Our laboratory customers lose product and foul their condensers when a flask bumps or foams on the rotary evaporator.
We want our own bump trap, 100 mL size, to fit between the evaporator's vapour duct and the flask; we expect to sell 2,000 a year.

1. Joints: standard taper 24/40 to ASTM E676 (24.0 mm large end, 20.0 mm small end, 40 mm long, 1 in 10 on diameter). The trap receives the duct's male joint above and enters the flask's female joint below.
2. Clips: customers keep their size 24 joint clips. These take a socket rim 34.5 mm over, and close on a 22 mm stem behind the male joint's large end.
3. Chamber: at least 90 mL gross, with its contents visible from outside.
4. Splashes: no straight path from flask to duct. While running, keep at least 8 mL of caught liquid out of the flask for recovery; any excess must return to the flask, never to the duct.
5. Vapour: at least 180 mm² of free passage everywhere.
6. Running: full vacuum inside, on an axis sloping 30° from horizontal, turning at up to 280 rpm.
7. Load: the trap alone carries a 1 L flask filled with water, 13 N in all, with its centre of mass 75 mm beyond the trap's lower end.
8. Size: at most 190 mm long, 70 mm across and 125 g.
9. Exposure: water, ethanol, acetone, dichloromethane and bleach; a drying oven at 200 °C; an autoclave at 121 °C.
10. Cleaning: rinsed and dried whole, with no loose parts to lose.

The maker is a scientific glassware firm with lathes, torches, ovens, grinding and cutting. Its suppliers offer tube, rod, moulded ware, finished joints, sintered discs, machined plastics, seals and metal fittings.

The designer's answer:

**What the trap has to bear**

The trap is a pressure vessel, a splash guard and a rotating beam at once. Vacuum puts about 0.1 MPa on the outside. The flask hangs from the lower joint on a 30° slope, so 13 × cos 30° = 11.3 N acts across the axis, 75 mm beyond the tip. As the trap turns, every side of it goes into tension once a turn. Glass fails in tension, so I work to 7 MPa and round the corners in the load path.

**One glass throughout**

The contents must be visible, and acetone and dichloromethane rule out the common clear plastics. Soda-lime glass expands nearly three times as much as borosilicate glass 3.3, a poor choice for ovens and autoclaves. All four pieces are therefore borosilicate 3.3, fused into one body. A demountable chamber would clean more easily, but another 24/40 joint would add 40 mm to a 172 mm trap and break the 190 mm limit. Nothing is bought except tube.

**A sphere for the chamber**

A cylinder 50 mm across inside and 51 mm long also holds 100 mL. With flat ends 2 mm thick, though, vacuum would bend them to about 0.75 × 0.1 × (25/2)² = 12 MPa. A sphere carries the same pressure in compression: 0.1 × 31 / (2 × 2) = 0.8 MPa for a 62 mm bulb with a 2 mm wall. Its 58 mm inside gives about 99 mL gross once the openings are taken off.

**Stopping the straight shot**

An open stem would aim its 18 mm bore straight at the 24.5 mm neck. A sintered disc across the neck would need 180/471 = 38% open area, and foam would clog it. I close the stem with a dome just above the bulb's centre and let vapour out sideways. A drop that just slips under an opening's upper edge is already moving outward. It is at least 15 mm off the axis when it reaches the neck, whose bore radius is 12.25 mm, so it strikes the bulb's shoulder.

One side opening of 180 mm² would be 15 mm across. With 2 mm lips it would take 19 mm of a 22 mm tube and put the trap out of balance. Two opposed openings of 11.5 mm give 208 mm² together. The narrowest place is then the bore at the cone's tip, 16 mm across, or 201 mm².

**Where the caught liquid waits**

The vapour tube rises through the bulb's floor, so liquid that gets past the openings pools around it. Drain holes at the tube's foot would send it all back to the flask, but the brief wants some kept for recovery. The pool is about 14 mm deep upright and holds 15 mL: 20.4 mL of sphere below the openings' lower edge, less 5.1 mL of tube. On the slope I estimate at least 10 mL. Excess spills through the openings into the tube and runs down to the flask. The way to the duct climbs at 30°.

**The ring seal**

The tube is closed into the bulb by a ring pushed out from its own wall. The bulb's lower opening is 29 mm across at its inner edge, and the lips of the side openings reach 27 mm, so the tube passes in with 1 mm to spare on each side. It could not go through the 24.5 mm neck. The ring is hollow: its bore swells to about 23 mm, which keeps the glass to about 3 mm. With a straight 18 mm bore there would be more than 5 mm of glass beside a 2 mm wall, and the seal would cool unevenly.

**Stem and neck as a beam**

The most highly stressed plain section is the stem below the ring, about 23.5 mm outside and 19.9 mm inside. There 11.3 N × 131 mm = 1.5 N m gives 2.4 MPa. At the neck's root the moment is 2.2 N m, but the 29.5 mm neck with its 2.5 mm wall keeps plain bending to 1.6 MPa. The sphere flexes locally where the neck joins it, and I estimate a peak near 6 MPa. The bulb's wall therefore thickens toward the neck, and both faces of that corner get a 4 mm radius.

**Joints that are ground last**

The socket has a 34.5 mm bead for the clip, and the cone has a shoulder 1 mm proud of its 22 mm tail. Both have 4 to 5 mm of plain tube at the seam, which keeps the sealing flame away from the tapers. Finished joints could be bought, but their alignment would then rest on the flame seals alone. Grinding both tapers on the annealed trap brings them to size and onto one axis. Both joint blanks need grinding stock, and the socket's throat needs room for the wheel to run out.

**Lathe work from tube**

At 2,000 a year I choose lathe and torch over a set of moulds. The cone and vapour tube start as 22 mm tube with a 2 mm wall. The socket starts as 28 mm tube with a 3.2 mm wall. The bulb is blown from 40 × 3.2 mm tube, whose 370 mm² section nearly matches the 377 mm² at the bulb's equator. This process asks for round lips, even walls and matching tube sizes at the seams.

**Order of assembly**

The bulb is held in a padded chuck. The vapour tube goes in from below, dome first, and its ring is fused. The cone's tail is fused to the stem, 17 mm below the ring seal, so that the second flame leaves the first seal alone. The work is then held by the cone while the socket is fused to the neck. The whole trap is annealed at 560 °C and checked for strain. Both tapers are then ground and gauged, and the trap is vacuum-tested and washed.

**Check against the brief**

1. Joints: met, 24/40 at both ends; each trap is gauged after grinding.
2. Clips: the sizes are met. Grip on the 1 mm lower shoulder, which is rounded, is to be tested with customers' clips.
3. Chamber: met, about 99 mL gross in clear glass. The vapour tube takes about 11 mL of that.
4. Splashes: no straight path, met. Holding 8 mL is to be tested: the 10 mL estimate is for slow turning. At 280 rpm the wall's acceleration is 29.3² × 0.029 = 25 m/s², 2.5 times gravity, so the pool may spread into a ring. The return of excess is to be tested at that speed too.
5. Vapour: met when empty, 201 mm² at the narrowest place. With a full pool it is to be tested, as the liquid partly covers whichever opening faces down. Only 208 − 180 = 28 mm² can be spared there; if more is covered, the openings must be made larger.
6. Running: the sphere is at 0.8 MPa under vacuum. The whole trap is to be tested under vacuum at 280 rpm.
7. Load: plain sections are met at 2.4 MPa. The neck's root, near 6 MPa against 7, and the ring seal are to be proof-tested.
8. Size: met, 172 mm long, 62 mm across and about 110 g.
9. Exposure: met by the glass, which resists all the liquids listed and has its strain point at about 510 °C, far above the 200 °C oven.
10. Cleaning: met, one piece with no loose parts. After rinsing, the bulb drains with the socket down, then the dome with the cone down.

Some trade-offs remain. The pool does not drain, so the trap must come off the duct to be tipped out through the socket. A brush forced up the cone can break the dome; this hazard stays open until the instructions for use rule out brushes there. Vacuum seats each taper with 0.1013 × π × 12² = 46 N. A dry joint then needs a straight pull of about 46 × 0.35/0.45 = 36 N, at a friction of 0.4; grease or a twist lowers it. The trap tips over easily when stood on its cone, so it needs a rack. The 13 N rating is for water: with dichloromethane the 1 L flask should be no more than three-quarters full.

design.py (build123d, millimetres) builds the pieces and their assembly, and ends with product, the parts list, where each made piece names the folder of its shop programs. Its other words: bodies: what moves as one, the first standing still; joins: how the copies of a body hold; order: each copy with the way it comes from, and how far; stands: false if it is held, hung or bolted down; mounted: what a wall, door or bench holds; carries: the load of its use; yearly: how many are made in a year; spec: the ratings, loads, sizes and flows of such a product; fills: oil, gas, sand, potting or vacuum in a vessel, not drawn.

FILE: design.py
"""Rotary evaporator bump trap, 100 mL, 24/40: four borosilicate blanks fused on one axis."""
from math import cos, hypot, pi, radians, sin, sqrt

from build123d import *


# Cone and socket: standard taper 24/40, ASTM E676
JOINT_R = 24 / 2
JOINT_LENGTH = 40
TAPER = 1 / 10  # on the diameter

# Tubing of cone and vapour tube; the bulb is blown to the same wall
TUBE_R = 22 / 2
WALL = 2
BORE_R = TUBE_R - WALL
TAIL = 5  # plain tube on cone and socket, which keeps the sealing flame off the tapers

# Cone, from its tip
TIP_BEVEL = 0.5
SHOULDER_EDGE = 0.5  # the taper runs on into the rounded shoulder
SHOULDER_HEIGHT = 1.5
CONE_LENGTH = JOINT_LENGTH + SHOULDER_HEIGHT + TAIL

# Vapour tube, from its seam with the cone
TUBE_LENGTH = 50.5
STEM_TOP_R = 23.5 / 2
STEM_HEIGHT = 9.5
BAND_R = 25 / 2
BAND_HEIGHT = 12.5
HOLLOW_R = 24 / 2  # the bore follows the ring outward, so that the glass is 3 thick at most
HOLLOW_HEIGHT = 16.5
HOLLOW_TOP = 22.5
PORT_R = 11.5 / 2  # the two together have 82% of the bore's area
PORT_HEIGHT = 38
PORT_SPAN = 23  # over both lips
PORT_EDGE = 1.4  # where an opening meets the bore

# Bulb, from its centre
BULB_R = 62 / 2
BULB_HEIGHT = 44  # above the vapour tube's foot
SEAL_ANGLE = 30  # from the lower pole to the ring seal; the opening clears the lips by 1 a side
NECK_R = 29.5 / 2
NECK_WALL = 2.5  # under 6 MPa at its root with the heaviest flask
NECK_TOP = 31.5
NECK_BLEND = 4

# Socket, from its seam with the neck
SOCKET_LENGTH = 50
SOCKET_WALL = 3.5
THROAT_HEIGHT = TAIL + 3.5
BEAD_R = 34.5 / 2
BEAD_HEIGHT = 4
LEAD_IN = 1

BULB_Z = CONE_LENGTH + BULB_HEIGHT
SOCKET_Z = BULB_Z + NECK_TOP
HEIGHT = SOCKET_Z + SOCKET_LENGTH


def on_seal(radius, centre=0):
    """Where the ring seal crosses the bulb's outer or inner face."""
    return radius * sin(radians(SEAL_ANGLE)), centre - radius * cos(radians(SEAL_ANGLE))


def on_cone(height, offset=0):
    """A point of the cone's ground face, or one that lies outside it by offset."""
    return JOINT_R - (JOINT_LENGTH - height) * TAPER / 2 + offset, height


def on_socket(height, offset=0):
    """A point of the socket's ground bore, or one that lies outside it by offset."""
    return JOINT_R - (SOCKET_LENGTH - height) * TAPER / 2 + offset, height


def corner(sketch, point):
    return sketch.vertices().sort_by_distance((*point, 0))[0]


def make_cone(stock=0):
    """24/40 cone with a shoulder for the clip, and a plain tail. stock: left for grinding."""
    tip, tip_bore = on_cone(0, stock), on_cone(0, -WALL)
    shoulder = on_cone(JOINT_LENGTH + SHOULDER_EDGE, stock)
    root = (TUBE_R, CONE_LENGTH - TAIL)
    with BuildPart() as cone:
        with BuildSketch(Plane.YZ) as section:
            Polygon(tip_bore, tip, shoulder, root, (TUBE_R, CONE_LENGTH), (BORE_R, CONE_LENGTH), align=None)
            fillet(corner(section, shoulder), WALL / 2)
            fillet(corner(section, root), WALL)
            fillet(corner(section, tip_bore), TIP_BEVEL)
            chamfer(corner(section, tip), TIP_BEVEL)
        revolve(axis=Axis.Z)
    return cone.part


def make_vapour_tube():
    """One tube from stem to dome, with two side openings. It is blown out and pushed up to a hollow ring that closes the bulb."""
    dome = TUBE_LENGTH - TUBE_R
    floor, underside = on_seal(BULB_R - WALL, BULB_HEIGHT), on_seal(BULB_R, BULB_HEIGHT)
    c, s = cos(radians(SEAL_ANGLE)), sin(radians(SEAL_ANGLE))
    root = floor[1] + (floor[0] - TUBE_R) * c / (1 + s)  # the pool's round gutter ends here
    stem_top, hollow = (STEM_TOP_R, STEM_HEIGHT), (HOLLOW_R, HOLLOW_HEIGHT)
    lip_r = PORT_R + WALL / 2
    with BuildPart() as tube:
        with BuildSketch(Plane.YZ) as outside:
            with BuildLine():
                Polyline((0, TUBE_LENGTH), (0, 0), (TUBE_R, 0))
                TangentArc((TUBE_R, 0), stem_top, tangent=(0, 1))
                flare = TangentArc(underside, (BAND_R, BAND_HEIGHT), tangent=(-c, -s))
                TangentArc(flare @ 1, stem_top, tangent=flare % 1)
                Line(underside, floor)
                TangentArc(floor, (TUBE_R, root), tangent=(-c, -s))
                Line((TUBE_R, root), (TUBE_R, dome))
                RadiusArc((0, TUBE_LENGTH), (TUBE_R, dome), TUBE_R)
            make_face()
            fillet(corner(outside, stem_top), 2 * WALL)
        revolve(axis=Axis.Z)
        # Two opposed openings, blown outward to a round lip
        with Locations((0, 0, PORT_HEIGHT)):
            Cylinder(lip_r, PORT_SPAN, rotation=(0, 90, 0), mode=Mode.SUBTRACT)
        with BuildSketch(Plane.XZ):
            with Locations((0, PORT_HEIGHT + lip_r)):
                SlotOverall(PORT_SPAN, WALL)
        revolve(axis=Axis((0, 0, PORT_HEIGHT), (1, 0, 0)))
        # Bore
        with BuildSketch(Plane.YZ) as bore:
            with BuildLine():
                Polyline((0, TUBE_LENGTH - WALL), (0, 0), (BORE_R, 0))
                TangentArc((BORE_R, 0), hollow, tangent=(0, 1))
                TangentArc((BORE_R, HOLLOW_TOP), hollow, tangent=(0, -1))
                Line((BORE_R, HOLLOW_TOP), (BORE_R, dome))
                RadiusArc((0, TUBE_LENGTH - WALL), (BORE_R, dome), BORE_R)
            make_face()
            fillet(corner(bore, hollow), WALL)
        revolve(axis=Axis.Z, mode=Mode.SUBTRACT)
        # The flame blends each lip into the tube, outside and in the bore
        creases = tube.edges().filter_by(GeomType.BSPLINE)
        roots = creases.filter_by(lambda edge: hypot(edge.center().Y, edge.center().Z - PORT_HEIGHT) > lip_r)
        fillet(roots, WALL)
        fillet(creases - roots, PORT_EDGE)
    return tube.part


def make_bulb():
    """Blown sphere of 100 mL, open below for the vapour tube; its shoulder thickens toward the short neck."""
    equator, bore = (BULB_R - WALL, 0), NECK_R - NECK_WALL
    root = (NECK_R, sqrt(BULB_R**2 - NECK_R**2))
    inner_root = (bore, sqrt((BULB_R - NECK_WALL)**2 - bore**2))
    with BuildPart() as bulb:
        with BuildSketch(Plane.YZ) as section:
            with BuildLine():
                ThreePointArc(on_seal(BULB_R), (BULB_R, 0), root)
                Polyline(root, (NECK_R, NECK_TOP), (bore, NECK_TOP), inner_root)
                TangentArc(equator, inner_root, tangent=(0, 1))
                TangentArc(equator, on_seal(BULB_R - WALL), tangent=(0, -1))
                Line(on_seal(BULB_R), on_seal(BULB_R - WALL))
            make_face()
            fillet([corner(section, root), corner(section, inner_root)], NECK_BLEND)
        revolve(axis=Axis.Z)
    return bulb.part


def make_socket(stock=0):
    """24/40 socket with a bead for the clip; its foot widens to the neck. stock: left for grinding."""
    mouth, throat = on_socket(SOCKET_LENGTH, -stock), on_socket(THROAT_HEIGHT, -stock)
    foot, under_bead = on_socket(THROAT_HEIGHT, SOCKET_WALL), on_socket(SOCKET_LENGTH - BEAD_HEIGHT, SOCKET_WALL)
    bead_top = (BEAD_R - BEAD_HEIGHT / 2, SOCKET_LENGTH)
    with BuildPart() as socket:
        with BuildSketch(Plane.YZ) as section:
            with BuildLine():
                Polyline(bead_top, mouth, throat)
                tail = Polyline((NECK_R - NECK_WALL, TAIL), (NECK_R - NECK_WALL, 0), (NECK_R, 0), (NECK_R, TAIL))
                TangentArc(tail @ 0, throat, tangent=(0, 1))
                TangentArc(tail @ 1, foot, tangent=(0, 1))
                Line(foot, under_bead)
                TangentArc(bead_top, under_bead, tangent=(1, 0))
            make_face()
            fillet(corner(section, mouth), LEAD_IN + stock)
            fillet([corner(section, throat), corner(section, under_bead)], WALL / 2)
            fillet(corner(section, foot), WALL)
        revolve(axis=Axis.Z)
    return socket.part


if __name__ == "__main__":
    assembly = Compound(children=[
        Location((0, 0, BULB_Z)) * make_bulb(),  # Bulb-1
        Location((0, 0, CONE_LENGTH)) * make_vapour_tube(),  # Vapour tube-1
        Location((0, 0, 0)) * make_cone(),  # Cone-1
        Location((0, 0, SOCKET_Z)) * make_socket(),  # Socket-1
    ])

GLASS = "borosilicate glass 3.3"
GROUND = "#d8e3e7 frosted glass"
COPIES = ["Bulb-1", "Vapour tube-1", "Cone-1", "Socket-1"]
GRAMS = 110
WEIGHT = round(GRAMS * 9.81 / 1000, 1)
FLASK_NEWTONS = 10  # a 1 L flask, half full
FULL_FLASK_NEWTONS = 13  # the same, filled with water
FLASK_CENTRE = [0, 0, -75]
DUCT_SLOPE = radians(30)
DOWN = [cos(DUCT_SLOPE), 0, -sin(DUCT_SLOPE)]  # as it hangs on the duct
SOCKET_GRIP = [0, 0, SOCKET_Z + SOCKET_LENGTH / 2]

# Newtons along a taper: it bites only in its last tenths, and lets go at once
SEATING = 15
VACUUM = 0.1013 * pi * JOINT_R**2
FRICTION = 0.4  # dry ground glass; greased it is 0.1, and the joint parts at 15 N
PARTING = VACUUM * (FRICTION - TAPER / 2) / (FRICTION + TAPER / 2)  # a straight pull after a run, with no twist
SEAT = [[0, 0], [JOINT_LENGTH - 1, 0], [JOINT_LENGTH - 0.2, 3], [JOINT_LENGTH, SEATING]]
PART = [[0, PARTING], [0.2, 3], [1, 0], [JOINT_LENGTH, 0]]
# Newtons on a clip, which is pushed on from the side and pulled off the same way
CLIP_TRAVEL = 15
CLIP_ON = [[0, 0], [8, 20], [13, -5], [CLIP_TRAVEL, 0]]
CLIP_OFF = [[0, 0], [5, 20], [10, -5], [CLIP_TRAVEL, 0]]
# N mm over degrees as the trap is tipped by its bulb: the socket is the heavier end
TIP = [[0, 0], [45, -4], [90, -6], [135, -4]]


def taper_act(name, moved, curve, load):
    """A move along the sloping duct. load: the weight that the hand raises, negative if it lowers it."""
    return {"act": name, **moved, "from": 0, "to": JOINT_LENGTH, "by": ["ground taper", "weight"], "source": "worked",
            "curve": [[travel, round(force + load * sin(DUCT_SLOPE), 1)] for travel, force in curve]}


def clip_act(name, place, curve):
    return {"act": name, "mate": "joint clip 24", "grip": "joint clip 24", **place, "from": 0, "to": CLIP_TRAVEL,
            "by": ["jaws of the clip"], "curve": curve, "source": "usual hand force, 10 to 30 N"}


# The trap stays on the duct while the hand moves the flask and the clips, which are separate ware
TRAP = {"mate": "NS 24/40 cone", "grip": "Socket-1", "at": SOCKET_GRIP, "hold": "vapour duct"}
FLASK = {"mate": "NS 24/40 socket", "grip": "flask", "at": [0, 0, JOINT_LENGTH / 2], "hold": "Bulb-1"}
AT_BEAD = {"at": [0, -BEAD_R, HEIGHT], "hold": "Bulb-1"}
AT_SHOULDER = {"at": [0, -BEAD_R, JOINT_LENGTH], "hold": "flask"}

product = {
    "name": "Rotary evaporator bump trap, 100 mL, 24/40",
    "yearly": 2000,
    "pieces": {
        "Bulb": {"folder": "bulb", "material": GLASS, "finish": "clear"},
        "Vapour tube": {"folder": "vapour_tube", "material": GLASS, "finish": "clear"},
        "Cone": {"folder": "cone", "material": GLASS, "finish": GROUND, "inside": "clear"},
        "Socket": {"folder": "socket", "material": GLASS, "finish": "clear", "inside": GROUND},
    },
    "bodies": {"trap": COPIES},
    # Flame seals on the lathe, which flow smooth. The fused trap is then annealed as one, and its tapers are ground last
    "joins": [["Vapour tube-1", "Bulb-1", "weld"], ["Cone-1", "Vapour tube-1", "weld"], ["Socket-1", "Bulb-1", "weld"]],
    "order": [
        {"put": ["Bulb-1"]},
        # The lips are wider than the neck's bore, so the tube goes in from below
        {"put": ["Vapour tube-1"], "from": [0, 0, -1], "travel": 45},
        {"put": ["Cone-1"], "from": [0, 0, -1], "travel": 20},
        {"put": ["Socket-1"], "from": [0, 0, 1], "travel": 20},
    ],
    # On its tip it falls over at 6 degrees. In use it hangs by its socket on the evaporator's sloping duct;
    # vacuum (46 N) and the user's two joint clips, which are separate ware, keep the tapers seated
    "stands": False,
    "mounted": ["Socket-1"],
    # The flask's weight acts at its own centre, beyond the cone's tip, as under "loads"
    "carries": [{"on": ["Cone-1"], "newtons": FULL_FLASK_NEWTONS, "way": DOWN}],
    "fills": [{"in": "Bulb-1", "of": "vacuum", "litres": 0.1}],
    "spec": {
        "size": [2 * BULB_R, 2 * BULB_R, HEIGHT],
        "grams": GRAMS,
        "mates": [["Cone-1", "NS 24/40 cone"], ["Socket-1", "NS 24/40 socket"]],
        "wetted": COPIES,
        "meets": ["water", "ethanol", "acetone", "dichloromethane", "bleach", "autoclave"],
        "range_c": [-40, 200],
        "celsius": [-40, 200],
        "bar": -1,  # full vacuum; not rated for overpressure
        "rpm": 280,
        "loads": [{"in": "Bulb-1", "bar": -1}, {"on": "Cone-1", "newtons": FULL_FLASK_NEWTONS, "way": DOWN, "at": FLASK_CENTRE}],
        "flows": [{"of": "solvent vapour", "bar": -1, "in": [0, 0, 2], "out": [0, 0, HEIGHT - 2], "bore": 11}],
        "acts": [
            {"act": "lift", "mate": "bench", "from": 0, "to": 100, "grip": "Socket-1", "at": SOCKET_GRIP,
             "by": ["weight"], "curve": [[0, WEIGHT], [100, WEIGHT]], "source": "worked"},
            taper_act("ground joint on: trap onto the duct", TRAP, SEAT, WEIGHT),
            clip_act("spring clamp on: clip under the socket's bead", AT_BEAD, CLIP_ON),
            taper_act("ground joint on: flask onto the cone", FLASK, SEAT, FLASK_NEWTONS),
            clip_act("spring clamp on: clip over the cone's shoulder", AT_SHOULDER, CLIP_ON),
            clip_act("spring clamp off: clip from the cone's shoulder, after venting", AT_SHOULDER, CLIP_OFF),
            taper_act("ground joint off: flask from the cone", FLASK, PART, -FLASK_NEWTONS),
            clip_act("spring clamp off: clip from the socket's bead", AT_BEAD, CLIP_OFF),
            taper_act("ground joint off: trap from the duct", TRAP, PART, -WEIGHT),
            {"act": "tip the pool out through the socket", "mate": "beaker", "from": 0, "to": TIP[-1][0], "grip": "Bulb-1",
             "at": [0, 0, BULB_Z], "by": ["weight"], "curve": TIP, "source": "worked"},
        ],
    },
}
